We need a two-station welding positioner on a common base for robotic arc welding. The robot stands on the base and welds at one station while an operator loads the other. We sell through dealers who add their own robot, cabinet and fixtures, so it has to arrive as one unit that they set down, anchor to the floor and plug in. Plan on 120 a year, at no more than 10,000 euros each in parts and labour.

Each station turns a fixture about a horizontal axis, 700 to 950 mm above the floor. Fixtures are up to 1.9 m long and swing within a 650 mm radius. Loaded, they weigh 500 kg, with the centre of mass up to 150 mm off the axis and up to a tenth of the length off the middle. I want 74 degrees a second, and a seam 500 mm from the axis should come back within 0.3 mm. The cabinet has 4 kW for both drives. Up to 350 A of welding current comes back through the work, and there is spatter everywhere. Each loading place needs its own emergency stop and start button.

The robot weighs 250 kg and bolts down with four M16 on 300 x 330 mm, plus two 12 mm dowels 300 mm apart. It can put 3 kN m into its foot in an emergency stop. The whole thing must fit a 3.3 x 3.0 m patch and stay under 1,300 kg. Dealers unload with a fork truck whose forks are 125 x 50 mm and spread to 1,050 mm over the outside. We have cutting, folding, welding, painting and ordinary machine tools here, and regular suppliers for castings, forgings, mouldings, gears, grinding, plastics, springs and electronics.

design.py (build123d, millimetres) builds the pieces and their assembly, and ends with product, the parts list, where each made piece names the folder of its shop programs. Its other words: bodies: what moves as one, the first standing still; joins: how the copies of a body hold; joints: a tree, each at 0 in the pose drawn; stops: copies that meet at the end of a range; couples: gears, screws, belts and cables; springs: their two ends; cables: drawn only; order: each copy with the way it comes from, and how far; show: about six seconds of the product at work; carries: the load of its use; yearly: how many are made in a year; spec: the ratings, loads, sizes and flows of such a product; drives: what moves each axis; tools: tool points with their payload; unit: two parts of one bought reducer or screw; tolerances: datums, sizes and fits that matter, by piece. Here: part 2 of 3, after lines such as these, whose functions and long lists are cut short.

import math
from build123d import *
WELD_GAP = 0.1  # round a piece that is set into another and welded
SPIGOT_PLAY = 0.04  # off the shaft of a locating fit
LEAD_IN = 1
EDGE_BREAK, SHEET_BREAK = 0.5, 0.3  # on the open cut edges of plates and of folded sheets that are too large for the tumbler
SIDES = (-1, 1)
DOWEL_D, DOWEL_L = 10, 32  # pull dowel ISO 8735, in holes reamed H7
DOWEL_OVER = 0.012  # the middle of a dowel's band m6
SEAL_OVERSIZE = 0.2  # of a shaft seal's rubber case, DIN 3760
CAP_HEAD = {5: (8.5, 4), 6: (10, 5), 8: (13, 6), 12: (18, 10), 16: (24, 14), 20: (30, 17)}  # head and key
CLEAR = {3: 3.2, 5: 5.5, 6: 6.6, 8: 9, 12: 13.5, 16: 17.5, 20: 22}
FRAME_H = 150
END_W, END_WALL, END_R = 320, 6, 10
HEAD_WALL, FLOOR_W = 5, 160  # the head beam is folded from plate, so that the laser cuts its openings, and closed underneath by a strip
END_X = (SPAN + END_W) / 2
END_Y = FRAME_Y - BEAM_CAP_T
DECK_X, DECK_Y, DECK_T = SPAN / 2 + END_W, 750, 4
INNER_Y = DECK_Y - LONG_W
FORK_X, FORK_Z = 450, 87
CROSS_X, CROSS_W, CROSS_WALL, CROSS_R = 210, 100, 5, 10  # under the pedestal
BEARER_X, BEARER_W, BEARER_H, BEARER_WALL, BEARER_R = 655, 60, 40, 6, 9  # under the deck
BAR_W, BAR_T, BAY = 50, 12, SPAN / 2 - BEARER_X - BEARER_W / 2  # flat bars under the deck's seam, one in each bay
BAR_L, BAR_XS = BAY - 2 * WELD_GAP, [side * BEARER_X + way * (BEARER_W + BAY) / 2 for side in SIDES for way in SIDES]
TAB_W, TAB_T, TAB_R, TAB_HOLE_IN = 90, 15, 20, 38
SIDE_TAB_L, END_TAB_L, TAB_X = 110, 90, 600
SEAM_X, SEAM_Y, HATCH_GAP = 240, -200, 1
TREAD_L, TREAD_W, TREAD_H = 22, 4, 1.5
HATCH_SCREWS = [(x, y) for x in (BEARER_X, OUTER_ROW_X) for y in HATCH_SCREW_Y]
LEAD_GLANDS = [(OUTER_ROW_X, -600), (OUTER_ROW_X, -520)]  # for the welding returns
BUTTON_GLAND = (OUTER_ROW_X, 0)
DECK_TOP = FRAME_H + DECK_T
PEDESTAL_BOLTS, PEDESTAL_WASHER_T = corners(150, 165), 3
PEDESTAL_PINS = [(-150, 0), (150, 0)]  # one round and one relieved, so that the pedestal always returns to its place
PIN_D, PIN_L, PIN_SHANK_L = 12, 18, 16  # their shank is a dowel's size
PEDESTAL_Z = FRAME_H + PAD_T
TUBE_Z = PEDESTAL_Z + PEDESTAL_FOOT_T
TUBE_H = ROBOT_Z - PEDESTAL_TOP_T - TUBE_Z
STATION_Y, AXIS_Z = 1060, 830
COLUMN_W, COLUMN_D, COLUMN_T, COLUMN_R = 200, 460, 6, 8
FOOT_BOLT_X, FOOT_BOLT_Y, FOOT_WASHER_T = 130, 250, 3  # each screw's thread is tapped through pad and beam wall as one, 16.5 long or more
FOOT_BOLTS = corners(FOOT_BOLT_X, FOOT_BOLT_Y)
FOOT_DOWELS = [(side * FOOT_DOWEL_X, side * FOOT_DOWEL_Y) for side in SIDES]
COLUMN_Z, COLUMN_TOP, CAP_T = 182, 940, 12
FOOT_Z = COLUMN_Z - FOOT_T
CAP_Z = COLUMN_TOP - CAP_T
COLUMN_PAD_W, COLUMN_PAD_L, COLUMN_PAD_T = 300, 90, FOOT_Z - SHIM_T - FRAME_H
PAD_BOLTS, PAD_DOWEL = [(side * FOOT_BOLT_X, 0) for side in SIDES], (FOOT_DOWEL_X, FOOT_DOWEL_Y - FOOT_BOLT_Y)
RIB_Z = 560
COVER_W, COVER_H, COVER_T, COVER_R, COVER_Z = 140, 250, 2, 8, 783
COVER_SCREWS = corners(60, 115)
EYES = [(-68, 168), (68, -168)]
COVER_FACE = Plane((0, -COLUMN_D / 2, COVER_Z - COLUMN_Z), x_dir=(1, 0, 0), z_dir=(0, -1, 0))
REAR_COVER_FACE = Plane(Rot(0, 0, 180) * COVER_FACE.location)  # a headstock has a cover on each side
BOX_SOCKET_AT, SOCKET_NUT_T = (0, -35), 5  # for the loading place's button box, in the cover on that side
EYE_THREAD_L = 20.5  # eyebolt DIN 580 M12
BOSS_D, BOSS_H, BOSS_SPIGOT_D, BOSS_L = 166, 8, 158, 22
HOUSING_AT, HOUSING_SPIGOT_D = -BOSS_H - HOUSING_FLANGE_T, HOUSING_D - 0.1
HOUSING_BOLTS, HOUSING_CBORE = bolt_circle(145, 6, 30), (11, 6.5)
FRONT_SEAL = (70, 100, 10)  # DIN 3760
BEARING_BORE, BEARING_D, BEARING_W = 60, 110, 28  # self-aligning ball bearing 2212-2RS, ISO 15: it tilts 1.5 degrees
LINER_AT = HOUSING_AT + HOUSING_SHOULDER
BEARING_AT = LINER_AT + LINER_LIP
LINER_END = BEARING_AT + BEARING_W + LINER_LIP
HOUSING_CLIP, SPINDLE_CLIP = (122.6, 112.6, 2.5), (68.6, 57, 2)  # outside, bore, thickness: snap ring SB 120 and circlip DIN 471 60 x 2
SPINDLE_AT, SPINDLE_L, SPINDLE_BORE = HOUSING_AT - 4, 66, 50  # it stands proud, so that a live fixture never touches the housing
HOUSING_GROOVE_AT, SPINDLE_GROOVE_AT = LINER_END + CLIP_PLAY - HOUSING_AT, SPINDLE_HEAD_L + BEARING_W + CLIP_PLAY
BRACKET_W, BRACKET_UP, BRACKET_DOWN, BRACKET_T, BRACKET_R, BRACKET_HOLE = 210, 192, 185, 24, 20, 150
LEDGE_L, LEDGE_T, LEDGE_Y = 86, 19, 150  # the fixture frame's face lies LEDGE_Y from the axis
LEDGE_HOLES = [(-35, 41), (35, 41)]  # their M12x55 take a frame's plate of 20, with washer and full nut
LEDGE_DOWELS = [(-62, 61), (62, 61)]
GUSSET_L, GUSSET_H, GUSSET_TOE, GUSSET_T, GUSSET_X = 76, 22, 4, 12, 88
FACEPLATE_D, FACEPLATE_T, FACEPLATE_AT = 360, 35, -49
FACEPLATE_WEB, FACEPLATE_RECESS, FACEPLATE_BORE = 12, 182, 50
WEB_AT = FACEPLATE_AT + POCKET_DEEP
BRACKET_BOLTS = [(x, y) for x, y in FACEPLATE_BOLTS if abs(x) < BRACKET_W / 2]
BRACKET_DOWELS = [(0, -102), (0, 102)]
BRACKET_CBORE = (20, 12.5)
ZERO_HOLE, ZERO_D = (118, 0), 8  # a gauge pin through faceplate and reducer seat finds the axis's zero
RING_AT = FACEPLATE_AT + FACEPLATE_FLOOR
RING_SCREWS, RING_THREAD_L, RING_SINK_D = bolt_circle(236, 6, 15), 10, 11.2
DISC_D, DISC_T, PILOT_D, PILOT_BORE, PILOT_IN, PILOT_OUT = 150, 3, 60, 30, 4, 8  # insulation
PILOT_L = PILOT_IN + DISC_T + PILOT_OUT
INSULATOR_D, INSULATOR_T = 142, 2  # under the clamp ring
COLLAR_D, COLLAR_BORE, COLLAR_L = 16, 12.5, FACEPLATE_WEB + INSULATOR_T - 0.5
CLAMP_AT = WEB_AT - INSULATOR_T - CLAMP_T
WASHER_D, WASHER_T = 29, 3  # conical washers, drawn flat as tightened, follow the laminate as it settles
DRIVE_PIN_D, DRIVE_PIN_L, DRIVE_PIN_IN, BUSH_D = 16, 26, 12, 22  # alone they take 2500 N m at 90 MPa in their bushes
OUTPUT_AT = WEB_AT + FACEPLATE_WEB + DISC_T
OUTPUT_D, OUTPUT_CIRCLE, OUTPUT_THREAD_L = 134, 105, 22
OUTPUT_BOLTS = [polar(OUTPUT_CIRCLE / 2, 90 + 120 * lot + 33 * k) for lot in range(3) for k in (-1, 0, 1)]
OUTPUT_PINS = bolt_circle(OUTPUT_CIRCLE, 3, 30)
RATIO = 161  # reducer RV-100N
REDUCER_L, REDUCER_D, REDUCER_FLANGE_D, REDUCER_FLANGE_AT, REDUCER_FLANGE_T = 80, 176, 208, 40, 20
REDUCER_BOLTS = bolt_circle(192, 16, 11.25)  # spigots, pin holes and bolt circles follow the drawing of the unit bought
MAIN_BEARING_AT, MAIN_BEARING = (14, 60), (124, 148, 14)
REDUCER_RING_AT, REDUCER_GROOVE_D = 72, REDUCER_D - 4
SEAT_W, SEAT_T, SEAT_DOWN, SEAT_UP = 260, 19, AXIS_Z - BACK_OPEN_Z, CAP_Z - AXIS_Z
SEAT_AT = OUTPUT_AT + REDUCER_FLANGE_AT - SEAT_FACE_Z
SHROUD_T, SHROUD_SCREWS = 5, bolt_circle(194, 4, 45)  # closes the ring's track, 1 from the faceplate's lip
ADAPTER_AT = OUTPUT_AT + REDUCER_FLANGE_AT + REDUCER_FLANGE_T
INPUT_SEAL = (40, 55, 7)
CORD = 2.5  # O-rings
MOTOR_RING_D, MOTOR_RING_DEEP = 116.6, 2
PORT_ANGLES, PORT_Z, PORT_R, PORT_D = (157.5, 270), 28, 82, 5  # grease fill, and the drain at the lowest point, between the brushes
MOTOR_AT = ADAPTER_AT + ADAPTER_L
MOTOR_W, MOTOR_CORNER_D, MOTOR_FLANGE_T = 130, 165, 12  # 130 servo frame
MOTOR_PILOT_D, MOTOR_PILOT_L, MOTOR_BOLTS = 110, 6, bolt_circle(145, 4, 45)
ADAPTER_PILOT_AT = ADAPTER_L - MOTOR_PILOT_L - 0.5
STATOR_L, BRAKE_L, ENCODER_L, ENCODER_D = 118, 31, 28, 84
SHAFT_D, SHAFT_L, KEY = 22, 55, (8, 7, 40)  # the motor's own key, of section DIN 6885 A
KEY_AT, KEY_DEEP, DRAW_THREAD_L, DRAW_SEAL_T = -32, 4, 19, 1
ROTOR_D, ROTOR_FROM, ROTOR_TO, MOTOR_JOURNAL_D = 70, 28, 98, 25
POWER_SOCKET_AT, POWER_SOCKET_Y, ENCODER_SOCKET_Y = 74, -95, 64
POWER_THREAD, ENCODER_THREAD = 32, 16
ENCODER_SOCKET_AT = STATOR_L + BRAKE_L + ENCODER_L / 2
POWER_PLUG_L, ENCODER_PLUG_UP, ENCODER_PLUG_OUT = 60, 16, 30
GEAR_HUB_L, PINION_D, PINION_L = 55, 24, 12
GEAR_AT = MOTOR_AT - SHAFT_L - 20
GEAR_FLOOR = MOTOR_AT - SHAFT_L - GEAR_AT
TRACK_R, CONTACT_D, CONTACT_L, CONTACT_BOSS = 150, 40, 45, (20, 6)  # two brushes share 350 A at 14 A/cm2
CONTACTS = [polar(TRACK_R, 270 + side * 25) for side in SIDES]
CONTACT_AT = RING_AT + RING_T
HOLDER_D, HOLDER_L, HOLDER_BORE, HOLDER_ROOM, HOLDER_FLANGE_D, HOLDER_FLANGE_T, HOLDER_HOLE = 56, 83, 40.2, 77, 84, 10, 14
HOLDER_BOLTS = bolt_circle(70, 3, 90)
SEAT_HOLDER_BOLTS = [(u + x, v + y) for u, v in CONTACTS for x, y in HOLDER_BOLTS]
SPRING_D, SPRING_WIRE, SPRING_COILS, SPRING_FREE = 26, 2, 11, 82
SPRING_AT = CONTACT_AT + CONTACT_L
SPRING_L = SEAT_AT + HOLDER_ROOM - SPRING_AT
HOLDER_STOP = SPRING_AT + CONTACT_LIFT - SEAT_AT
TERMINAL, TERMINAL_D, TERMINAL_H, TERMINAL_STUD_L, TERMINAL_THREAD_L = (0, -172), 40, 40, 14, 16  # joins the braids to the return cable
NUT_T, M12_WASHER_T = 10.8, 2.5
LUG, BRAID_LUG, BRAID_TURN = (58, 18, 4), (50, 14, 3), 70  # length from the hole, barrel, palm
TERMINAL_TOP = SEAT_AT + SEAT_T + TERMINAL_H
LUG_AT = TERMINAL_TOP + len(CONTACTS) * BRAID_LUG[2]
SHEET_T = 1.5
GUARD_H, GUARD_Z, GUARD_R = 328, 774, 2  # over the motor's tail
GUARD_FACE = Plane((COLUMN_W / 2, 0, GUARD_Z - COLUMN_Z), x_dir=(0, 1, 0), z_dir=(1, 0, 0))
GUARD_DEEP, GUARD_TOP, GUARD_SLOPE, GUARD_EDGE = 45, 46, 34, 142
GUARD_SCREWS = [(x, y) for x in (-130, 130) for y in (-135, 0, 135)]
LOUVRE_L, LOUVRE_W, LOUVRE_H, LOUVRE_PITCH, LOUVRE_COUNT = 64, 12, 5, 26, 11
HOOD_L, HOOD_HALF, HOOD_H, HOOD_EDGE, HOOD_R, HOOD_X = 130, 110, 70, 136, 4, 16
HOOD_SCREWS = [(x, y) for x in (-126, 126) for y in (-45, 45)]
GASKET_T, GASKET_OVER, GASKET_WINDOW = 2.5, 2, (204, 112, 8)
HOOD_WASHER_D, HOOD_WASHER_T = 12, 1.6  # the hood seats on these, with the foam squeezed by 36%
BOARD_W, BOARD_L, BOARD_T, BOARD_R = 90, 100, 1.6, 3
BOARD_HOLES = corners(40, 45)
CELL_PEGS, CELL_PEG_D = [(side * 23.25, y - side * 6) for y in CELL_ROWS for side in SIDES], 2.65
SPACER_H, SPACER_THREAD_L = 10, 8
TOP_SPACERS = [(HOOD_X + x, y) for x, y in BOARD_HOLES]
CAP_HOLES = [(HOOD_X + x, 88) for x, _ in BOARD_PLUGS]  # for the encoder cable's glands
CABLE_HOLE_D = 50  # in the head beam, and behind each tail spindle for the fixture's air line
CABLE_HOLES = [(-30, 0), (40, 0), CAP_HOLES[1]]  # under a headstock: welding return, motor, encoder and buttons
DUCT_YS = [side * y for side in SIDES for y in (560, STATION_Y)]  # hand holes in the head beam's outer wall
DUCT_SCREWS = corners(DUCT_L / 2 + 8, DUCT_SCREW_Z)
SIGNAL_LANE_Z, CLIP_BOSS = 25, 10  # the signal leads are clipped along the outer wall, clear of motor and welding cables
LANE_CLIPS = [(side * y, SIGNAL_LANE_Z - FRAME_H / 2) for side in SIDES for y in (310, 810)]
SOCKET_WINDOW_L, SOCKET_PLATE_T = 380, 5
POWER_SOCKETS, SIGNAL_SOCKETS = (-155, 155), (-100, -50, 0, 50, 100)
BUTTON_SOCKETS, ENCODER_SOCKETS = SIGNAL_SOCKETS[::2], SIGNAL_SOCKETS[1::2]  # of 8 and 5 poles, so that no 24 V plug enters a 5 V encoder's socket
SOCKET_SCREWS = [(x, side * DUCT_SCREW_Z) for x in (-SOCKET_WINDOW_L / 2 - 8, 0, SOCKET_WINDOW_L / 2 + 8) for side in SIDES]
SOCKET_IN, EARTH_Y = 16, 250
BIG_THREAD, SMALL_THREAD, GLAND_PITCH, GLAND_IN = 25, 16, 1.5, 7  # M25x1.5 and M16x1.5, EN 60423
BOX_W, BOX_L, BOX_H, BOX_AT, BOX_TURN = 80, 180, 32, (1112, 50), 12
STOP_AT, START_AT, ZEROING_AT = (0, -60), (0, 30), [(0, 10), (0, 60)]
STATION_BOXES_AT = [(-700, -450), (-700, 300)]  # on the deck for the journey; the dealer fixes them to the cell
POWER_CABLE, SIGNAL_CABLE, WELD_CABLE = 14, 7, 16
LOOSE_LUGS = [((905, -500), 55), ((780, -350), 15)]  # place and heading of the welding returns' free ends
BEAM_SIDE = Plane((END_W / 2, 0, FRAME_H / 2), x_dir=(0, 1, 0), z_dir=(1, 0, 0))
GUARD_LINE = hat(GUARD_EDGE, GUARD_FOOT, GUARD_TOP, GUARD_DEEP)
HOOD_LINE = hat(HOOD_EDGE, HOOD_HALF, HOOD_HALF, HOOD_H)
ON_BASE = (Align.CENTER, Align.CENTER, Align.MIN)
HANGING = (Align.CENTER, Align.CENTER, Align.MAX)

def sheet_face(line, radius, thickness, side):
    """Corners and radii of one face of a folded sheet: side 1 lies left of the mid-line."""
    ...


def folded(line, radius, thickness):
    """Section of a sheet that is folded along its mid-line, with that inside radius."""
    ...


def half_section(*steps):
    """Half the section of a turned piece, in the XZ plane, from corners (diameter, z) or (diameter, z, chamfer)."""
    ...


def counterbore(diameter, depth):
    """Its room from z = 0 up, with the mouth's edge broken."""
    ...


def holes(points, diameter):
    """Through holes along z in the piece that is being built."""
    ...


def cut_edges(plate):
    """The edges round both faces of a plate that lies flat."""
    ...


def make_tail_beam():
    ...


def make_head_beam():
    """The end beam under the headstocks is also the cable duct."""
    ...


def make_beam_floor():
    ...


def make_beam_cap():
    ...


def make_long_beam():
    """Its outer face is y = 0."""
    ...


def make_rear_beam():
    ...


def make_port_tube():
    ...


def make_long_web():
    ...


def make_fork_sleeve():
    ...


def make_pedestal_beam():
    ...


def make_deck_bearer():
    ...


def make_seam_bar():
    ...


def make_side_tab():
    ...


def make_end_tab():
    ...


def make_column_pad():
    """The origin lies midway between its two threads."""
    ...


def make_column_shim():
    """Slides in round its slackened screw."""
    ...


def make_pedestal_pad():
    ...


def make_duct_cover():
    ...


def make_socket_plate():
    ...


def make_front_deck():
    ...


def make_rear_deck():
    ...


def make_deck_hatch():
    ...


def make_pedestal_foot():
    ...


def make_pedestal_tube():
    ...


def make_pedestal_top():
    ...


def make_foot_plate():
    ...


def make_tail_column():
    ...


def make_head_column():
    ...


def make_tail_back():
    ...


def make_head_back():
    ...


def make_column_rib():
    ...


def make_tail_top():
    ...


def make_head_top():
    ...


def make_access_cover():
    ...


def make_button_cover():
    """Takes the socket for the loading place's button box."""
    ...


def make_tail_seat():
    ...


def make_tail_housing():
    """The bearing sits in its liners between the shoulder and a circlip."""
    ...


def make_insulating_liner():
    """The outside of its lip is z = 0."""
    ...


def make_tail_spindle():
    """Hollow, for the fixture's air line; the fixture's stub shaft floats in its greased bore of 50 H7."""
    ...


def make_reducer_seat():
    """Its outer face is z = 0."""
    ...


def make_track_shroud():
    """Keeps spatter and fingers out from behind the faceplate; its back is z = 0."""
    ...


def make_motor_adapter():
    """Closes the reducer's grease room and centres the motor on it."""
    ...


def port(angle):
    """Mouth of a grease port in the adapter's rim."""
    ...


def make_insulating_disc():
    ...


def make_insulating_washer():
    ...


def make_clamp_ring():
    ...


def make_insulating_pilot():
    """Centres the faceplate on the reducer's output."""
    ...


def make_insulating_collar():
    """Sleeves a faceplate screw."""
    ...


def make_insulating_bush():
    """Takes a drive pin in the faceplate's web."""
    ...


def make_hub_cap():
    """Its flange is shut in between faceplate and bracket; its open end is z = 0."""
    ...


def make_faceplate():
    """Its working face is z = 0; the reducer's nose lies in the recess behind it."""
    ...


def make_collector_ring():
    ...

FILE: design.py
def make_bracket_plate():
    """Its front face is z = 0."""
    with BuildPart() as plate:
        with BuildSketch() as outline:
            with Locations((0, -BRACKET_DOWN)):
                Rectangle(BRACKET_W, BRACKET_DOWN + BRACKET_UP, align=(Align.CENTER, Align.MIN))
            fillet(outline.vertices().group_by(Axis.Y)[0], BRACKET_R)
            Circle(BRACKET_HOLE / 2, mode=Mode.SUBTRACT)
        extrude(amount=BRACKET_T)
        chamfer(cut_edges(plate), EDGE_BREAK)
        holes(BRACKET_BOLTS, CLEAR[12])
        with Locations(*BRACKET_BOLTS):
            add(counterbore(*BRACKET_CBORE), mode=Mode.SUBTRACT)
        holes(BRACKET_DOWELS, DOWEL_D)
    return plate.part


def make_bracket_ledge():
    """The fixture frame is bolted to its face at z = LEDGE_T, the underside once fitted; its root is y = 0."""
    with BuildPart() as ledge:
        with BuildSketch() as outline:
            Rectangle(BRACKET_W, LEDGE_L, align=(Align.CENTER, Align.MIN))
            fillet(outline.vertices().group_by(Axis.Y)[-1], 10)
        extrude(amount=LEDGE_T)
        holes(LEDGE_HOLES, CLEAR[12])
        holes(LEDGE_DOWELS, DOWEL_D)
    return ledge.part


def make_bracket_gusset():
    with BuildPart() as gusset:
        with BuildSketch():
            Polygon((0, 0), (GUSSET_L, 0), (GUSSET_L, GUSSET_TOE), (0, GUSSET_H), align=None)
        extrude(amount=GUSSET_T)
    return gusset.part


def make_contact_holder():
    flange, body = SEAT_T + HOLDER_FLANGE_T, HOLDER_D - 0.2
    with BuildPart() as holder:
        revolve(half_section((HOLDER_BORE, 0, 0.5), (body, 0, LEAD_IN), (body, SEAT_T), (HOLDER_FLANGE_D, SEAT_T, 0.5), (HOLDER_FLANGE_D, flange, 0.5), (body, flange),
                             (body, HOLDER_L, 1), (HOLDER_HOLE, HOLDER_L), (HOLDER_HOLE, HOLDER_ROOM), (SPRING_D + 2, HOLDER_ROOM),
                             (SPRING_D + 2, HOLDER_STOP), (HOLDER_BORE, HOLDER_STOP)), Axis.Z)
        holes(HOLDER_BOLTS, CLEAR[5])
    return holder.part


def make_contact_spring():
    with BuildPart() as spring:
        Cylinder(SPRING_D / 2, SPRING_L, align=ON_BASE)
        holes([(0, 0)], SPRING_D - 2 * SPRING_WIRE)
    return spring.part


# ---------------------------------------------------------------- Guards and board
def hat_section(line, radius, length, screws):
    """A top-hat of sheet that lies on z = 0 and runs along y."""
    with BuildPart() as sheet:
        with BuildSketch(Plane.XZ):
            add(folded(line, radius, SHEET_T))
        extrude(amount=length / 2, both=True)
        left, *_, right = sheet.faces().sort_by(Axis.X)
        chamfer(sheet.faces().filter_by(Plane.XZ).edges() + left.edges() + right.edges(), SHEET_BREAK)
        holes(screws, CLEAR[5])
    return sheet.part


def hat_end(line, radius):
    """The plate that closes one end of a top-hat."""
    _, foot, left, right, other_foot, _ = sheet_face(line, radius, SHEET_T + 2 * WELD_GAP, -1)[0]
    feet = [p + (p - q) * (p.Y / (q.Y - p.Y)) for p, q in ((foot, left), (other_foot, right))]
    with BuildPart() as end:
        with BuildSketch() as outline:
            with BuildLine():
                Polyline(feet[1], right, left, feet[0], close=True)
            make_face()
            fillet(outline.vertices().group_by(Axis.Y)[-1], radius)
        extrude(amount=SHEET_T, dir=(0, 0, 1))
    return end.part


def make_motor_guard():
    with BuildPart() as louvre:
        with BuildSketch(Plane.YZ):
            Polygon((-LOUVRE_W / 2, 0), (LOUVRE_W / 2, 0), (-LOUVRE_W / 2, LOUVRE_H), align=None)
        extrude(amount=LOUVRE_L / 2, both=True)
        for side in (-1, 1):
            split(bisect_by=Plane((side * LOUVRE_L / 2, 0, 0), z_dir=(side, 0, 1)), keep=Keep.BOTTOM)
    with BuildPart() as outside:
        add(louvre.part)
        chamfer(outside.faces().sort_by(Axis.Y)[0].edges().sort_by(Axis.Z)[1:], SHEET_BREAK)
    with BuildPart() as guard:
        add(hat_section(GUARD_LINE, GUARD_R, GUARD_H, GUARD_SCREWS))
        for form, z, mode in ((outside, GUARD_DEEP + SHEET_T, Mode.ADD), (louvre, GUARD_DEEP, Mode.SUBTRACT)):
            with Locations((0, 0, z)), GridLocations(0, LOUVRE_PITCH, 1, LOUVRE_COUNT):
                add(form.part, mode=mode)
    return guard.part


def make_guard_end():
    return hat_end(GUARD_LINE, GUARD_R)


def make_hood():
    return hat_section(HOOD_LINE, HOOD_R, HOOD_L, HOOD_SCREWS)


def make_hood_end():
    return hat_end(HOOD_LINE, HOOD_R)


def make_hood_gasket():
    with BuildPart() as gasket:
        with BuildSketch():
            RectangleRounded(2 * (HOOD_EDGE + GASKET_OVER), HOOD_L + 2 * GASKET_OVER, 4)
            RectangleRounded(*GASKET_WINDOW, mode=Mode.SUBTRACT)
        extrude(amount=GASKET_T)
        holes(HOOD_SCREWS, HOOD_WASHER_D + 0.5)
    return gasket.part


def make_battery_board():
    """Passes the encoder's supply and data through, and backs up its turn count with two 3.6 V cells."""
    with BuildPart() as board:
        with BuildSketch():
            RectangleRounded(BOARD_W, BOARD_L, BOARD_R)
        extrude(amount=BOARD_T)
        holes(BOARD_HOLES, CLEAR[3])
        holes(CELL_PEGS, CELL_PEG_D)
    return board.part


# ---------------------------------------------------------------- Bought: reducer, from its output face back
def make_reducer_case():
    spigot, flange, (_, bore, width) = REDUCER_D - SPIGOT_PLAY, REDUCER_FLANGE_AT + REDUCER_FLANGE_T, MAIN_BEARING
    front, rear = MAIN_BEARING_AT
    with BuildPart() as case:
        revolve(half_section((OUTPUT_D + 0.4, 4), (spigot, 4, LEAD_IN), (spigot, REDUCER_FLANGE_AT), (REDUCER_FLANGE_D, REDUCER_FLANGE_AT, 0.5),
                             (REDUCER_FLANGE_D, flange, 0.5), (spigot, flange), (spigot, REDUCER_RING_AT - 1.7), (REDUCER_GROOVE_D, REDUCER_RING_AT - 1.7),
                             (REDUCER_GROOVE_D, REDUCER_RING_AT + 1.7), (spigot, REDUCER_RING_AT + 1.7), (spigot, REDUCER_L, LEAD_IN), (OUTPUT_D + 6, REDUCER_L),
                             (OUTPUT_D + 6, rear + width), (bore, rear + width), (bore, rear), (OUTPUT_D + 6, rear), (OUTPUT_D + 6, front + width),
                             (bore, front + width), (bore, front), (OUTPUT_D + 0.4, front)), Axis.Z)
        holes(REDUCER_BOLTS, CLEAR[8])
    return case.part


def make_reducer_output():
    """Carrier with its crankshafts and cycloid discs"""
    (seat, _, width), (front, rear), back, room = MAIN_BEARING, MAIN_BEARING_AT, REDUCER_L - 3, INPUT_SEAL[0] + 3
    with BuildPart() as output:
        revolve(half_section((0, PILOT_IN), (PILOT_D, PILOT_IN), (PILOT_D, 0, 0.5), (OUTPUT_D, 0, 0.5), (OUTPUT_D, front), (seat, front), (seat, front + width + 1),
                             (OUTPUT_D + 5, front + width + 1), (OUTPUT_D + 5, rear - 1), (seat, rear - 1), (seat, rear + width), (seat + 6, rear + width),
                             (seat + 6, back), (room, back, LEAD_IN), (room, 10), (0, 10)), Axis.Z)
        with Locations(*OUTPUT_BOLTS):
            Cylinder(12 / 2, OUTPUT_THREAD_L, align=ON_BASE, mode=Mode.SUBTRACT)
        with Locations(*OUTPUT_PINS):
            Cylinder(DRIVE_PIN_D / 2, DRIVE_PIN_IN, align=ON_BASE, mode=Mode.SUBTRACT)
    return output.part


def make_reducer_bearing():
    bore, outside, width = MAIN_BEARING
    with BuildPart() as bearing:
        revolve(half_section((bore + 0.1, 0.1), (OUTPUT_D + 4, 0.1), (OUTPUT_D + 4, 0), (outside, 0), (outside, width), (OUTPUT_D + 4, width),
                             (OUTPUT_D + 4, width - 0.1), (bore + 0.1, width - 0.1)), Axis.Z)
    return bearing.part


def make_input_gear():
    """The pinion's end is z = 0; it comes with the reducer, bored and keyed for the motor."""
    end = PINION_L + GEAR_HUB_L
    with BuildPart() as gear:
        revolve(half_section((CLEAR[6], 0), (PINION_D, 0, 1), (PINION_D, PINION_L), (INPUT_SEAL[0], PINION_L, 2), (INPUT_SEAL[0], end, 0.5),
                             (SHAFT_D + 0.02, end, 0.5), (SHAFT_D + 0.02, GEAR_FLOOR), (CLEAR[6], GEAR_FLOOR)), Axis.Z)
        with Locations((0, 0, GEAR_FLOOR)):
            Box(KEY[0] + 0.02, SHAFT_D / 2 - KEY_DEEP + KEY[1] + 0.3, end, align=(Align.CENTER, Align.MIN, Align.MIN), mode=Mode.SUBTRACT)
    return gear.part


# ---------------------------------------------------------------- Bought: servo motor, from its flange face back
def motor_section():
    """The square frame, fluted at the corners for the flange screws."""
    with BuildSketch() as section:
        Rectangle(MOTOR_W, MOTOR_W)
        with PolarLocations(math.hypot(*MOTOR_BOLTS[0]) + 10, 4, 45):
            SlotCenterToCenter(20, 22, mode=Mode.SUBTRACT)
    return section.sketch


def make_motor_stator():
    with BuildPart() as stator:
        with BuildSketch():
            Rectangle(MOTOR_W, MOTOR_W)
            Circle(MOTOR_CORNER_D / 2, mode=Mode.INTERSECT)
        extrude(amount=MOTOR_FLANGE_T)
        with BuildSketch(Plane.XY.offset(MOTOR_FLANGE_T)):
            add(motor_section())
        extrude(amount=STATOR_L - MOTOR_FLANGE_T)
        Cylinder((MOTOR_PILOT_D - SPIGOT_PLAY) / 2, MOTOR_PILOT_L, align=HANGING)
        with BuildSketch(Plane.XZ.offset(MOTOR_W / 2)):
            with Locations((0, POWER_SOCKET_AT)):
                RectangleRounded(44, 44, 5)
        extrude(amount=-POWER_SOCKET_Y - MOTOR_W / 2 - 12)
        with BuildSketch(Plane.XZ.offset(MOTOR_W / 2)):
            with Locations((0, POWER_SOCKET_AT)):
                Circle(POWER_THREAD / 2)
        extrude(amount=-POWER_SOCKET_Y - MOTOR_W / 2)
        holes(MOTOR_BOLTS, CLEAR[8])
        holes([(0, 0)], MOTOR_JOURNAL_D + 0.06)
        with Locations((0, 0, ROTOR_FROM - 0.1)):
            Cylinder(ROTOR_D / 2 + 0.5, ROTOR_TO - ROTOR_FROM + 0.2, align=ON_BASE, mode=Mode.SUBTRACT)
    return stator.part


def make_motor_rotor():
    shoulder, end = -MOTOR_PILOT_L, STATOR_L + BRAKE_L + 12
    with BuildPart() as rotor:
        revolve(half_section((6, -SHAFT_L), (SHAFT_D, -SHAFT_L, LEAD_IN), (SHAFT_D, shoulder), (MOTOR_JOURNAL_D, shoulder), (MOTOR_JOURNAL_D, ROTOR_FROM),
                             (ROTOR_D, ROTOR_FROM), (ROTOR_D, ROTOR_TO), (MOTOR_JOURNAL_D, ROTOR_TO), (MOTOR_JOURNAL_D, end), (0, end),
                             (0, DRAW_THREAD_L - SHAFT_L), (6, DRAW_THREAD_L - SHAFT_L)), Axis.Z)
        with BuildSketch(Plane.XZ.offset(KEY_DEEP - SHAFT_D / 2)):
            with Locations((0, KEY_AT)):
                SlotOverall(KEY[2], KEY[0], rotation=90)
        extrude(amount=-KEY[1], mode=Mode.SUBTRACT)
    return rotor.part


def make_motor_brake():
    with BuildPart() as brake:
        extrude(motor_section(), BRAKE_L)
        holes([(0, 0)], MOTOR_JOURNAL_D + 1)
    return brake.part


def make_motor_encoder():
    with BuildPart() as encoder:
        revolve(half_section((MOTOR_JOURNAL_D + 1, 0), (ENCODER_D, 0), (ENCODER_D, ENCODER_L, 3), (0, ENCODER_L), (0, 14), (MOTOR_JOURNAL_D + 1, 14)), Axis.Z)
        with BuildSketch(Plane.XZ.offset(-ENCODER_SOCKET_Y)):
            with Locations((0, ENCODER_L / 2)):
                Circle(ENCODER_THREAD / 2)
        extrude(amount=ENCODER_SOCKET_Y - ENCODER_D / 2 + 2)
    return encoder.part


def make_motor_key():
    with BuildPart() as key:
        with BuildSketch(Plane.XZ):
            SlotOverall(KEY[2], KEY[0], rotation=90)
        extrude(amount=-KEY[1])
    return key.part


def make_power_plug():
    """Keyed circular plug; z = 0 is the socket's mouth."""
    with BuildPart() as plug:
        revolve(half_section((0, 0), (POWER_THREAD, 0), (POWER_THREAD, -10), (39, -10, 1), (39, 10, 1), (32, 10), (32, 40), (24, 46), (24, POWER_PLUG_L, 1), (0, POWER_PLUG_L)), Axis.Z)
    return plug.part


def make_encoder_plug():
    """Keyed elbow plug; z = 0 is the socket's mouth, and the lead leaves along -y."""
    with BuildPart() as plug:
        revolve(half_section((0, 0), (ENCODER_THREAD, 0), (ENCODER_THREAD, -8), (21, -8, 1), (21, 4, 1), (17, 4), (17, ENCODER_PLUG_UP + 9, 2), (0, ENCODER_PLUG_UP + 9)), Axis.Z)
        with BuildSketch(Plane.XZ):
            with Locations((0, ENCODER_PLUG_UP)):
                Circle(6.5)
        extrude(amount=ENCODER_PLUG_OUT)
    return plug.part


# ---------------------------------------------------------------- Bought: bearings, seals and fittings
def make_bearing_inner():
    """Inner ring with its two rows of balls and its seals"""
    with BuildPart() as inner:
        revolve(half_section((BEARING_BORE, 0, 1.5), (74, 0), (74, 1.5), (96.9, 1.5), (100.9, BEARING_W / 2), (96.9, BEARING_W - 1.5), (74, BEARING_W - 1.5),
                             (74, BEARING_W), (BEARING_BORE, BEARING_W, 1.5)), Axis.Z)
    return inner.part


def make_bearing_outer():
    with BuildPart() as outer:
        revolve(half_section((97, 0), (BEARING_D, 0, 1.5), (BEARING_D, BEARING_W, 1.5), (97, BEARING_W), (97, BEARING_W - 1.5), (101, BEARING_W / 2), (97, 1.5)), Axis.Z)
    return outer.part


def circlip(outside, bore, thickness):
    with BuildPart() as clip:
        add(washer(bore, outside, thickness))
        with Locations((0, outside / 2)):
            Box(outside / 8, outside / 2, thickness, align=ON_BASE, mode=Mode.SUBTRACT)
    return clip.part


def make_return_contact():
    """Its face at z = 0 slides on the collector ring; the braid leaves the boss that centres the spring."""
    boss, end = CONTACT_BOSS[0], CONTACT_L + CONTACT_BOSS[1]
    with BuildPart() as contact:
        revolve(half_section((0, 0), (CONTACT_D, 0, 0.5), (CONTACT_D, CONTACT_L, 1), (boss, CONTACT_L), (boss, end, 1), (0, end)), Axis.Z)
    return contact.part


def make_terminal_post():
    """Its stud and its threaded insert are insulated from each other."""
    waist, floor = TERMINAL_D - 8, TERMINAL_H - TERMINAL_THREAD_L
    with BuildPart() as post:
        revolve(half_section((0, -TERMINAL_STUD_L), (12, -TERMINAL_STUD_L, 1), (12, 0), (waist, 0), (waist, TERMINAL_H), (12, TERMINAL_H), (12, floor), (0, floor)), Axis.Z)
        with BuildSketch(Plane.XY.offset(10)):
            RegularPolygon(TERMINAL_D / 2, 6)
        extrude(amount=floor - 10)
    return post.part


def lip_seal(shaft, outside, width):
    """Its closed side is z = 0."""
    case = outside + SEAL_OVERSIZE
    with BuildPart() as seal:
        revolve(half_section((shaft + 2, 0), (case, 0, 0.5), (case, width), (outside - 3, width), (outside - 3, 2), (shaft + 5, 2),
                             (shaft + 5, width - 1), (shaft, width - 1), (shaft, width - 2), (shaft + 2, width - 4)), Axis.Z)
    return seal.part


def o_ring(bore):
    with BuildPart() as ring:
        Torus((bore + CORD) / 2, CORD / 2)
    return ring.part


def make_eyebolt():
    with BuildPart() as eye:
        revolve(half_section((0, -EYE_THREAD_L), (12, -EYE_THREAD_L, 1), (12, 0), (30, 0), (30, 4), (16, 9), (0, 9)), Axis.Z)
        with Locations((0, 0, 26)):
            Torus(21, 5, rotation=(90, 0, 0))
    return eye.part


def cable_lug(length, barrel, palm):
    """The middle of its hole, at the palm's underside, is the origin; the barrel points to -y."""
    with BuildPart() as lug:
        with BuildSketch():
            with Locations((0, -8)):
                SlotOverall(42, 24, rotation=90)
        extrude(amount=palm)
        with BuildSketch(Plane.XZ.offset(22)):
            with Locations((0, barrel / 2 - 0.5)):
                Circle(barrel / 2)
        extrude(amount=length - 22)
        split(bisect_by=Plane.XY)
        holes([(0, 0)], 13)
    return lug.part


def make_lane_clip():
    """Its foot is z = 0; two signal leads run along x through its loop."""
    room = 2 * (SIGNAL_CABLE + 1)
    with BuildPart() as clip:
        Box(14, 14, CLIP_BOSS + room + 2, align=ON_BASE)
        with Locations((0, 0, CLIP_BOSS)):
            Box(14, SIGNAL_CABLE + 1, room, align=ON_BASE, mode=Mode.SUBTRACT)
        Cylinder(5 / 2, CLIP_BOSS - 2, align=ON_BASE, mode=Mode.SUBTRACT)
    return clip.part


def make_zero_plug():
    """Its head bears on z = 0."""
    with BuildPart() as plug:
        revolve(half_section((0, -2), (ZERO_D + 5, -2, 0.5), (ZERO_D + 5, 0), (ZERO_D + 0.2, 0), (ZERO_D + 0.2, 10, 1), (0, 10)), Axis.Z)
    return plug.part


def cable_gland(size, cable):
    with BuildPart() as gland:
        with BuildSketch():
            RegularPolygon(size / 2 + 2, 6, major_radius=False)
        extrude(amount=6)
        revolve(half_section((0, -GLAND_IN), (size, -GLAND_IN), (size, 10), (size + 4, 10), (size + 4, 28, 5), (0, 28)), Axis.Z)
        holes([(0, 0)], cable + 0.5)
    return gland.part


def grommet(wall):
    """Its flange lies on z = 0."""
    bore, lip = CABLE_HOLE_D - 8, CABLE_HOLE_D + 3
    with BuildPart() as ring:
        revolve(half_section((bore, 3, 1), (CABLE_HOLE_D + 8, 3, 1), (CABLE_HOLE_D + 8, 0), (CABLE_HOLE_D, 0), (CABLE_HOLE_D, -wall), (lip, -wall),
                             (CABLE_HOLE_D - 2, -wall - 3), (bore, -wall - 3, 1)), Axis.Z)
    return ring.part


def panel_socket(size):
    """Keyed circular receptacle; its collar bears on z = 0."""
    with BuildPart() as socket:
        with BuildSketch():
            RegularPolygon(size / 2 + 2, 6, major_radius=False)
        extrude(amount=5)
        revolve(half_section((0, -SOCKET_IN), (size - 4, -SOCKET_IN), (size - 4, -GLAND_IN), (size, -GLAND_IN), (size, 5), (size - 2, 5), (size - 2, 24, 0.5),
                             (size - 5, 24), (size - 5, 10), (0, 10)), Axis.Z)
        with Locations((0, size / 2 - 2.5, 10)):
            Box(2, 2, 12, align=ON_BASE)
    return socket.part


def make_button_box():
    with BuildPart() as box:
        with BuildSketch():
            RectangleRounded(BOX_W, BOX_L, 8)
        extrude(amount=BOX_H)
        fillet(box.edges().group_by(Axis.Z)[-1], 3)
        with BuildSketch(Plane.YZ.offset(BOX_W / 2)):
            with Locations((0, BOX_H / 2)):
                Circle(9)
        extrude(amount=20)
    return box.part


def button(head):
    """Its collar bears on z = 0."""
    with BuildPart() as whole:
        revolve(half_section((0, 0), *head, (0, head[-1][1])), Axis.Z)
    return whole.part


MUSHROOM, FLAT_HEAD = [(28, 0), (28, 10), (44, 10, 1), (44, 22, 5)], [(30, 0), (30, 10, 1), (23, 10), (23, 14, 1)]


def make_board_spacer():
    with BuildPart() as spacer:
        with BuildSketch():
            RegularPolygon(5.5 / 2, 6, major_radius=False)
        extrude(amount=SPACER_H)
        Cylinder(3 / 2, 6, align=HANGING)
        with Locations((0, 0, SPACER_H)):
            Cylinder(3 / 2, 7, align=HANGING, mode=Mode.SUBTRACT)
    return spacer.part


# ---------------------------------------------------------------- Bought: fasteners
def screw(size, length, head, key, socket):
    """A screw with that head profile and a hexagon socket; z = 0 is the face that bears."""
    top = head[-1][1]
    with BuildPart() as bolt:
        revolve(half_section((0, -length), (size, -length, 0.5), *head, (0, top)), Axis.Z)
        with BuildSketch(Plane.XY.offset(top)):
            RegularPolygon(key / 2, 6, major_radius=False)
        extrude(amount=-socket, mode=Mode.SUBTRACT)
    return bolt.part


def cap_screw(size, length):
    head, key = CAP_HEAD[size]
    return screw(size, length, [(size, 0), (head, 0), (head, size, size / 10)], key, 0.55 * size)


def button_screw(size, length):
    return screw(size, length, [(size, 0), (1.85 * size, 0), (1.7 * size, 0.22 * size), (0.8 * size, 0.55 * size)], size // 2 + 1, 0.35 * size)


def make_ring_screw():
    return screw(5, 12, [(5, -3.1), (RING_SINK_D, 0)], 3, 2)


def make_board_screw():
    return screw(3, 6, [(3, 0), (5.5, 0), (5.5, 3, 0.3)], 2.5, 1.6)


def make_grease_plug():
    return screw(8, 8, [(8, 0)], 4, 3)


def washer(bore, outside, thickness):
    with BuildPart() as ring:
        Cylinder(outside / 2, thickness, align=ON_BASE)
        holes([(0, 0)], bore)
    return ring.part


def hex_nut(size, flats, height):
    with BuildPart() as nut:
        with BuildSketch():
            RegularPolygon(flats / 2, 6, major_radius=False)
        extrude(amount=height)
        holes([(0, 0)], size)
    return nut.part


def make_pull_dowel():
    """The thread for the puller is at z = 0."""
    outside = DOWEL_D + DOWEL_OVER
    with BuildPart() as dowel:
        revolve(half_section((6, 0), (outside, 0, 0.5), (outside, DOWEL_L, 1), (0, DOWEL_L), (0, 12), (6, 12)), Axis.Z)
    return dowel.part


def make_drive_pin():
    outside = DRIVE_PIN_D + DOWEL_OVER
    with BuildPart() as pin:
        revolve(half_section((0, 0), (outside, 0, 1), (outside, DRIVE_PIN_L, 1), (0, DRIVE_PIN_L)), Axis.Z)
    return pin.part


def make_pedestal_pin():
    """Its shoulder bears on z = 0."""
    shank, head = DOWEL_D + DOWEL_OVER, PIN_D - 0.02
    with BuildPart() as pin:
        revolve(half_section((0, -PIN_SHANK_L), (shank, -PIN_SHANK_L, 1), (shank, 0), (head, 0), (head, PIN_L - 6), (head - 4, PIN_L), (0, PIN_L)), Axis.Z)
    return pin.part


def make_diamond_pin():
    """Relieved along x, so that it only keeps the pedestal from turning."""
    with BuildPart() as pin:
        add(make_pedestal_pin())
        with BuildSketch():
            Circle(PIN_D)
            Polygon((-0.35 * PIN_D, 0), (0, -0.8 * PIN_D), (0.35 * PIN_D, 0), (0, 0.8 * PIN_D), align=None, mode=Mode.SUBTRACT)
        extrude(amount=PIN_L, mode=Mode.SUBTRACT)
    return pin.part


# ---------------------------------------------------------------- Places
FACE_X = END_X - COLUMN_W / 2
TAIL_COLUMNS = [Pos(-END_X, side * STATION_Y) for side in SIDES]
HEAD_COLUMNS = [Pos(END_X, side * STATION_Y) for side in SIDES]
COLUMNS = TAIL_COLUMNS + HEAD_COLUMNS
# On each axis, z runs from the column's inner face into the column, and y is up
TAILS = [Plane((-FACE_X, side * STATION_Y, AXIS_Z), x_dir=(0, -1, 0), z_dir=(-1, 0, 0)).location for side in SIDES]
HEADS = [Plane((FACE_X, side * STATION_Y, AXIS_Z), x_dir=(0, 1, 0), z_dir=(1, 0, 0)).location for side in SIDES]
FLIP, UPRIGHT = Rot(180, 0, 0), Rot(90, 0, 0)
PADS = [column * Rot(0, 0, turn) * Pos(0, FOOT_BOLT_Y, FRAME_H) for column in COLUMNS for turn in (180, 0)]
COVERS = [column * Pos(0, 0, COLUMN_Z) * face.location for column, face in zip(COLUMNS, (COVER_FACE, COVER_FACE, REAR_COVER_FACE, COVER_FACE))]
BUTTON_COVERS = [column * Pos(0, 0, COLUMN_Z) * face.location for column, face in zip(HEAD_COLUMNS, (COVER_FACE, REAR_COVER_FACE))]
GUARDS = [column * Pos(0, 0, COLUMN_Z) * GUARD_FACE.location for column in HEAD_COLUMNS]
HOODS = [column * Location((HOOD_X, 0, COLUMN_TOP + HOOD_WASHER_T), 90) for column in HEAD_COLUMNS]
BOARDS = [column * Pos(HOOD_X, 0, COLUMN_TOP + SPACER_H) for column in HEAD_COLUMNS]
SOCKET_PLATE = Pos(END_X, 0) * BEAM_SIDE.location
DUCT_COVERS = [SOCKET_PLATE * Pos(y, 0) for y in DUCT_YS]
BRAID_LUGS = [head * Location((*TERMINAL, TERMINAL_TOP + k * BRAID_LUG[2]), side * BRAID_TURN) for head in HEADS for k, side in enumerate(SIDES)]
BUTTON_BOX = Location((*BOX_AT, DECK_TOP + TREAD_H), BOX_TURN)
STATION_BOXES = [Pos(*place, DECK_TOP + TREAD_H) for place in STATION_BOXES_AT]
SIDE_TABS = [Location((x, side * DECK_Y, 0), 90 - side * 90) for side in SIDES for x in (-TAB_X, TAB_X)]
END_TABS = [Location((end * END_X + way * END_W / 2, side * (END_Y - TAB_W / 2), 0), -way * 90) for end in SIDES for side in SIDES for way in SIDES]
LEDGES = [head * Pos(0, LEDGE_Y + LEDGE_T, FACEPLATE_AT - BRACKET_T) * Rot(90, 0, 180) for head in HEADS]
FREE_LUGS = [Location((*place, DECK_TOP + TREAD_H), heading + 90) for place, heading in LOOSE_LUGS]


def at(frames, z=0, points=((0, 0),), turn=Location()):
    """Places in each of these frames: at the height z, over each point."""
    return [frame * Pos(x, y, z) * turn for frame in frames for x, y in points]


def copies(places, piece):
    return [place * piece for place in places]


if __name__ == "__main__":
    dowel, lug, floor = make_pull_dowel(), cable_lug(*LUG), [Location()]
    assembly = Compound(children=[
        Pos(-END_X, 0) * make_tail_beam(),  # Tail beam-1
        Pos(END_X, 0) * make_head_beam(),  # Head beam-1
        Pos(END_X, 0) * make_beam_floor(),  # Beam floor-1
        *copies([Pos(x, side * END_Y, FRAME_H / 2) * Rot(-side * 90, 0, 0) for side in SIDES for x in (-END_X, END_X)], make_beam_cap()),  # Beam cap
        Pos(0, -DECK_Y) * make_long_beam(),  # Long beam-1
        Location((0, DECK_Y, 0), 180) * make_rear_beam(),  # Rear beam-1
        Pos(0, DECK_Y, FRAME_H / 2) * UPRIGHT * make_port_tube(),  # Port tube-1
        *copies([Rot(0, 0, turn) * Pos(0, -INNER_Y) * UPRIGHT for turn in (0, 180)], make_long_web()),  # Long web
        *copies([Pos(side * FORK_X, 0, FORK_Z) for side in SIDES], make_fork_sleeve()),  # Fork sleeve
        *copies([Pos(side * CROSS_X, 0, FRAME_H / 2) for side in SIDES], make_pedestal_beam()),  # Pedestal beam
        *copies([Pos(side * BEARER_X, 0, FRAME_H - BEARER_H / 2) for side in SIDES], make_deck_bearer()),  # Deck bearer

        *copies([Pos(x, SEAM_Y, FRAME_H - BAR_T / 2) for x in BAR_XS], make_seam_bar()),  # Seam bar
        *copies(SIDE_TABS, make_side_tab()),  # Side tab
        *copies(END_TABS, make_end_tab()),  # End tab
        *copies(PADS, make_column_pad()),  # Column pad
        *copies(at(PADS, COLUMN_PAD_T, PAD_BOLTS), make_column_shim()),  # Column shim
        Pos(0, 0, FRAME_H) * make_pedestal_pad(),  # Pedestal pad-1
        Pos(0, 0, FRAME_H) * make_front_deck(),  # Front deck-1
        Pos(0, 0, FRAME_H) * make_rear_deck(),  # Rear deck-1
        Pos(0, 0, FRAME_H) * make_deck_hatch(),  # Deck hatch-1
        *copies(at(floor, DECK_TOP, HATCH_SCREWS), button_screw(6, 12)),  # Hatch screw
        Pos(0, 0, PEDESTAL_Z) * make_pedestal_foot(),  # Pedestal foot-1
        Pos(0, 0, TUBE_Z) * make_pedestal_tube(),  # Pedestal tube-1
        Pos(0, 0, TUBE_Z + TUBE_H) * make_pedestal_top(),  # Pedestal top-1
        Pos(*PEDESTAL_PINS[0], PEDESTAL_Z) * make_pedestal_pin(),  # Pedestal pin-1
        Pos(*PEDESTAL_PINS[1], PEDESTAL_Z) * make_diamond_pin(),  # Diamond pin-1
        *copies(at(floor, TUBE_Z, PEDESTAL_BOLTS), washer(21, 37, PEDESTAL_WASHER_T)),  # Pedestal washer
        *copies(at(floor, TUBE_Z + PEDESTAL_WASHER_T, PEDESTAL_BOLTS), cap_screw(20, 55)),  # Pedestal screw
        *copies(at(COLUMNS, FOOT_Z), make_foot_plate()),  # Foot plate
        *copies(at(TAIL_COLUMNS, COLUMN_Z), make_tail_column()),  # Tail column
        *copies(at(HEAD_COLUMNS, COLUMN_Z), make_head_column()),  # Head column
        *copies(at(TAILS, COLUMN_W - COLUMN_T, [(0, COLUMN_Z - AXIS_Z)]), make_tail_back()),  # Tail back
        *copies(at(HEADS, COLUMN_W - COLUMN_T, [(0, COLUMN_Z - AXIS_Z)]), make_head_back()),  # Head back
        *copies(at(COLUMNS, RIB_Z), make_column_rib()),  # Column rib
        *copies(at(TAIL_COLUMNS, CAP_Z), make_tail_top()),  # Tail top
        *copies(at(HEAD_COLUMNS, CAP_Z), make_head_top()),  # Head top
        *copies(at(COLUMNS, COLUMN_Z, FOOT_BOLTS), washer(17, 30, FOOT_WASHER_T)),  # Column washer
        *copies(at(COLUMNS, COLUMN_Z + FOOT_WASHER_T, FOOT_BOLTS), cap_screw(16, 45)),  # Column screw
        *copies(at(COLUMNS, COLUMN_Z, FOOT_DOWELS, FLIP), dowel),  # Column dowel
        *copies(at(COLUMNS[:1], COLUMN_TOP, EYES[1:], Rot(0, 0, 110)) + at(COLUMNS[:1], COLUMN_TOP, EYES[:1]) + at(COLUMNS[1:], COLUMN_TOP, EYES), make_eyebolt()),  # Eyebolt
        *copies(COVERS, make_access_cover()),  # Access cover
        *copies(BUTTON_COVERS, make_button_cover()),  # Button cover
        *copies(at(COVERS + BUTTON_COVERS, COVER_T, COVER_SCREWS), button_screw(5, 10)),  # Cover screw
        *copies(at(BUTTON_COVERS, COVER_T, [BOX_SOCKET_AT]), panel_socket(SMALL_THREAD)),  # Box socket
        *copies(at(BUTTON_COVERS, -SOCKET_NUT_T, [BOX_SOCKET_AT]), hex_nut(SMALL_THREAD, 20, SOCKET_NUT_T)),  # Socket nut
        *copies(at(TAILS, -BOSS_H), make_tail_seat()),  # Tail seat
        *copies(at(TAILS, HOUSING_AT), make_tail_housing()),  # Tail housing
        *copies(at(TAILS, HOUSING_AT + HOUSING_CBORE[1], HOUSING_BOLTS, FLIP), cap_screw(6, 20)),  # Housing screw
        *copies([place for tail in TAILS for place in at([tail], LINER_AT) + at([tail], LINER_END, turn=FLIP)], make_insulating_liner()),  # Insulating liner
        *copies(at(TAILS, SPINDLE_AT), make_tail_spindle()),  # Tail spindle
        *copies(at(TAILS, BEARING_AT), make_bearing_inner()),  # Tail bearing inner ring
        *copies(at(TAILS, BEARING_AT), make_bearing_outer()),  # Tail bearing outer ring
        *copies(at(TAILS, SPINDLE_AT + SPINDLE_GROOVE_AT), circlip(*SPINDLE_CLIP)),  # Spindle circlip
        *copies(at(TAILS, HOUSING_AT + HOUSING_GROOVE_AT), circlip(*HOUSING_CLIP)),  # Housing circlip
        *copies(at(TAILS, HOUSING_AT), lip_seal(*FRONT_SEAL)),  # Front seal
        *copies(at(HEADS, SEAT_AT), make_reducer_seat()),  # Reducer seat
        *copies(at(HEADS, OUTPUT_AT), make_reducer_case()),  # Reducer case
        *copies(at(HEADS, OUTPUT_AT), make_reducer_output()),  # Reducer output
        *copies([head * Pos(0, 0, OUTPUT_AT + z) for head in HEADS for z in MAIN_BEARING_AT], make_reducer_bearing()),  # Reducer main bearing
        *copies(at(HEADS, OUTPUT_AT + REDUCER_RING_AT), o_ring(REDUCER_GROOVE_D)),  # Reducer O-ring
        *copies(at(HEADS, ADAPTER_AT), make_motor_adapter()),  # Motor adapter
        *copies(at(HEADS, ADAPTER_AT + ADAPTER_PILOT_AT, turn=FLIP), lip_seal(*INPUT_SEAL)),  # Input seal
        *copies([head * Pos(0, 0, ADAPTER_AT) * port(angle) * Pos(0, 0, -1) for head in HEADS for angle in PORT_ANGLES], make_grease_plug()),  # Grease plug
        *copies(at(HEADS, MOTOR_AT, REDUCER_BOLTS), cap_screw(8, 70)),  # Reducer screw
        *copies(at(HEADS, MOTOR_AT - MOTOR_RING_DEEP / 2), o_ring(MOTOR_PILOT_D)),  # Motor O-ring
        *copies(at(HEADS, MOTOR_AT), make_motor_stator()),  # Motor stator
        *copies(at(HEADS, MOTOR_AT), make_motor_rotor()),  # Motor rotor
        *copies(at(HEADS, MOTOR_AT + STATOR_L), make_motor_brake()),  # Motor brake
        *copies(at(HEADS, MOTOR_AT + STATOR_L + BRAKE_L), make_motor_encoder()),  # Motor encoder
        *copies(at(HEADS, MOTOR_AT + KEY_AT, [(0, SHAFT_D / 2 - KEY_DEEP)]), make_motor_key()),  # Motor key
        *copies(at(HEADS, GEAR_AT), make_input_gear()),  # Input gear
        *copies(at(HEADS, GEAR_AT, turn=FLIP), washer(6.7, 11, DRAW_SEAL_T)),  # Draw bolt seal
        *copies(at(HEADS, GEAR_AT - DRAW_SEAL_T, turn=FLIP), cap_screw(6, 35)),  # Draw bolt, thread lock
        *copies(at(HEADS, MOTOR_AT + MOTOR_FLANGE_T, MOTOR_BOLTS), cap_screw(8, 20)),  # Motor screw
        *copies(at(HEADS, MOTOR_AT + POWER_SOCKET_AT, [(0, POWER_SOCKET_Y)], UPRIGHT), make_power_plug()),  # Power plug
        *copies(at(HEADS, MOTOR_AT + ENCODER_SOCKET_AT, [(0, ENCODER_SOCKET_Y)], Rot(-90, 0, 180)), make_encoder_plug()),  # Encoder plug
        *copies(at(HEADS, OUTPUT_AT - DISC_T), make_insulating_disc()),  # Insulating disc
        *copies(at(HEADS, OUTPUT_AT + PILOT_IN - PILOT_L), make_insulating_pilot()),  # Insulating pilot
        *copies(at(HEADS, FACEPLATE_AT), make_faceplate()),  # Faceplate
        *copies(at(HEADS, OUTPUT_AT + DRIVE_PIN_IN - DRIVE_PIN_L, OUTPUT_PINS), make_drive_pin()),  # Drive pin
        *copies(at(HEADS, WEB_AT + 0.1, OUTPUT_PINS), make_insulating_bush()),  # Insulating bush
        *copies(at(HEADS, WEB_AT - INSULATOR_T), make_insulating_washer()),  # Insulating washer
        *copies(at(HEADS, WEB_AT + FACEPLATE_WEB - COLLAR_L, OUTPUT_BOLTS), make_insulating_collar()),  # Insulating collar
        *copies(at(HEADS, CLAMP_AT), make_clamp_ring()),  # Clamp ring
        *copies(at(HEADS, CLAMP_AT, OUTPUT_BOLTS, FLIP), washer(13, WASHER_D, WASHER_T)),  # Faceplate washer
        *copies(at(HEADS, CLAMP_AT - WASHER_T, OUTPUT_BOLTS, FLIP), cap_screw(12, 45)),  # Faceplate screw
        *copies(at(HEADS, WEB_AT, turn=FLIP), make_hub_cap()),  # Hub cap
        *copies(at(HEADS, FACEPLATE_AT, [ZERO_HOLE]), make_zero_plug()),  # Zero plug
        *copies(at(HEADS, SEAT_AT, turn=FLIP), make_track_shroud()),  # Track shroud
        *copies(at(HEADS, SEAT_AT - SHROUD_T, SHROUD_SCREWS, FLIP), make_ring_screw()),  # Shroud screw
        *copies(at(HEADS, RING_AT), make_collector_ring()),  # Collector ring
        *copies(at(HEADS, CONTACT_AT, RING_SCREWS), make_ring_screw()),  # Ring screw
        *copies(at(HEADS, FACEPLATE_AT - BRACKET_T), make_bracket_plate()),  # Bracket plate
        *copies(LEDGES, make_bracket_ledge()),  # Bracket ledge
        *copies(at(LEDGES, 0, [(side * GUSSET_X + GUSSET_T / 2, 0) for side in SIDES], Plane((0, 0, 0), x_dir=(0, 1, 0), z_dir=(-1, 0, 0)).location), make_bracket_gusset()),  # Bracket gusset
        *copies(at(LEDGES, 0, LEDGE_HOLES, FLIP), cap_screw(12, 55)),  # Fixture screw
        *copies(at(LEDGES, LEDGE_T, LEDGE_HOLES), washer(13, 24, M12_WASHER_T)),  # Fixture washer
        *copies(at(LEDGES, LEDGE_T + M12_WASHER_T, LEDGE_HOLES), hex_nut(12, 18, NUT_T)),  # Fixture nut
        *copies(at(LEDGES, 0, LEDGE_DOWELS), dowel),  # Fixture dowel
        *copies(at(HEADS, FACEPLATE_AT - DOWEL_L / 2, BRACKET_DOWELS), dowel),  # Bracket dowel
        *copies(at(HEADS, FACEPLATE_AT - BRACKET_T + BRACKET_CBORE[1], BRACKET_BOLTS, FLIP), cap_screw(12, 30)),  # Bracket screw, thread lock
        *copies(at(HEADS, SEAT_AT, CONTACTS), make_contact_holder()),  # Contact holder
        *copies(at(HEADS, SEAT_AT + SEAT_T + HOLDER_FLANGE_T, SEAT_HOLDER_BOLTS), cap_screw(5, 20)),  # Holder screw
        *copies(at(HEADS, CONTACT_AT, CONTACTS), make_return_contact()),  # Return contact
        *copies(at(HEADS, SPRING_AT, CONTACTS), make_contact_spring()),  # Contact spring
        *copies(at(HEADS, SEAT_AT + SEAT_T, [TERMINAL]), make_terminal_post()),  # Terminal post
        *copies(BRAID_LUGS, cable_lug(*BRAID_LUG)),  # Braid lug
        *copies(at(HEADS, LUG_AT, [TERMINAL]), lug),  # Contact lug
        *copies(at(HEADS, LUG_AT + LUG[2], [TERMINAL]), washer(13, WASHER_D, WASHER_T)),  # Terminal washer
        *copies(at(HEADS, LUG_AT + LUG[2] + WASHER_T, [TERMINAL]), cap_screw(12, 25)),  # Terminal screw
        *copies(GUARDS, make_motor_guard()),  # Motor guard
        *copies(at(GUARDS, 0, [(0, SHEET_T - GUARD_H / 2), (0, GUARD_H / 2)], UPRIGHT), make_guard_end()),  # Guard end
        *copies(at(GUARDS, SHEET_T, GUARD_SCREWS), button_screw(5, 10)),  # Guard screw
        *copies(at(HEAD_COLUMNS, COLUMN_TOP, TOP_SPACERS), make_board_spacer()),  # Board spacer
        *copies(BOARDS, make_battery_board()),  # Battery board
        *copies(at(BOARDS, BOARD_T, BOARD_HOLES), make_board_screw()),  # Board screw
        *copies(at(HOODS, -HOOD_WASHER_T), make_hood_gasket()),  # Hood gasket
        *copies(at(HOODS, -HOOD_WASHER_T, HOOD_SCREWS), washer(6.4, HOOD_WASHER_D, HOOD_WASHER_T)),  # Hood washer
        *copies(HOODS, make_hood()),  # Hood
        *copies(at(HOODS, 0, [(0, SHEET_T - HOOD_L / 2), (0, HOOD_L / 2)], UPRIGHT), make_hood_end()),  # Hood end
        *copies(at(HOODS, SHEET_T, HOOD_SCREWS), button_screw(5, 12)),  # Hood screw
        SOCKET_PLATE * make_socket_plate(),  # Socket plate-1
        *copies(at([SOCKET_PLATE], SOCKET_PLATE_T, SOCKET_SCREWS), button_screw(5, 12)),  # Socket plate screw
        *copies(at([SOCKET_PLATE], SOCKET_PLATE_T, [(x, 0) for x in POWER_SOCKETS]), panel_socket(BIG_THREAD)),  # Power socket
        *copies(at([SOCKET_PLATE], SOCKET_PLATE_T, [(x, 0) for x in BUTTON_SOCKETS]), panel_socket(SMALL_THREAD)),  # Signal socket
        *copies(at([SOCKET_PLATE], SOCKET_PLATE_T, [(x, 0) for x in ENCODER_SOCKETS]), panel_socket(SMALL_THREAD)),  # Encoder socket
        *copies(DUCT_COVERS, make_duct_cover()),  # Duct cover
        *copies(at(DUCT_COVERS, COVER_T, DUCT_SCREWS), button_screw(5, 10)),  # Duct screw
        *copies(at([SOCKET_PLATE], -HEAD_WALL, LANE_CLIPS, FLIP), make_lane_clip()),  # Lane clip
        *copies(at([SOCKET_PLATE], 0, LANE_CLIPS), button_screw(5, 12)),  # Lane clip screw
        SOCKET_PLATE * Pos(EARTH_Y, 0) * washer(6.4, 12, 1.6),  # Earth washer-1
        SOCKET_PLATE * Pos(EARTH_Y, 0, 1.6) * cap_screw(6, 12),  # Earth screw-1
        *copies(at(floor, FRAME_H, LEAD_GLANDS), cable_gland(BIG_THREAD, WELD_CABLE)),  # Return gland
        Pos(*BUTTON_GLAND, FRAME_H) * cable_gland(SMALL_THREAD, SIGNAL_CABLE),  # Button gland-1
        *copies(at(HEAD_COLUMNS, COLUMN_TOP, CAP_HOLES), cable_gland(SMALL_THREAD, SIGNAL_CABLE)),  # Encoder gland
        *copies(at(HEAD_COLUMNS, FRAME_H, CABLE_HOLES), grommet(HEAD_WALL)),  # Grommet
        *copies(at(TAILS, COLUMN_W), grommet(COLUMN_T)),  # Air line grommet
        *copies(FREE_LUGS, lug),  # Return lug
        BUTTON_BOX * make_button_box(),  # Button box-1
        BUTTON_BOX * Pos(*STOP_AT, BOX_H) * button(MUSHROOM),  # Emergency stop button-1
        *copies(at([BUTTON_BOX], BOX_H, ZEROING_AT), button(FLAT_HEAD)),  # Zeroing button
        *copies(STATION_BOXES, make_button_box()),  # Station box
        *copies(at(STATION_BOXES, BOX_H, [STOP_AT]), button(MUSHROOM)),  # Station stop button
        *copies(at(STATION_BOXES, BOX_H, [START_AT]), button(FLAT_HEAD)),  # Start button
    ])

# ---------------------------------------------------------------- Product
GREY, DECK_GREY, BLUE, YELLOW, BLACK = "#343a42 paint", "#565b5f paint", "#0b62c4 paint", "#e6c21a paint", "blackened steel"
S235, C45, DC01, STAINLESS = "mild steel S235", "steel C45", "steel DC01", "stainless steel 304"
LAMINATE = "phenolic laminate"  # cotton-phenolic PF CC 201, IEC 60893
REDUCER = f"RV cycloidal reducer RV-100N, {RATIO}:1, 1000 N m rated, 2500 N m peak"
MOTOR = "AC servo motor 2 kW, 9.55 N m, 2000 rpm, flange 130, with 24 V brake 13.7 N m and 23-bit absolute encoder"
TAIL_BEARING = "sealed self-aligning ball bearing 2212-2RS, 60 x 110 x 28"
BUTTONS = "set-up box IP65 with dual-channel emergency stop and two push buttons, 24 V"
STATION_BUTTONS = "button box IP65 with dual-channel emergency stop and start button, 24 V, and a 10 m lead with M12 plugs, 8 poles"
BRUSH = "copper-graphite earthing brush 40 x 45, 75% copper, 200 A, with 35 mm2 braid in a silicone-glass sleeve for 200 C"


def made(name, material, finish, **more):
    return {name: {"folder": name.lower().replace(" ", "_"), "material": material, "finish": finish, **more}}


def standard(name, size, finish=BLACK):
    return {name: {"bought": size, "finish": finish}}


def bought(name, what, material, finish, grams, *threads, **more):
    return {name: {"bought": what, "material": material, "finish": finish, "grams": grams, "threads": list(threads), **more}}
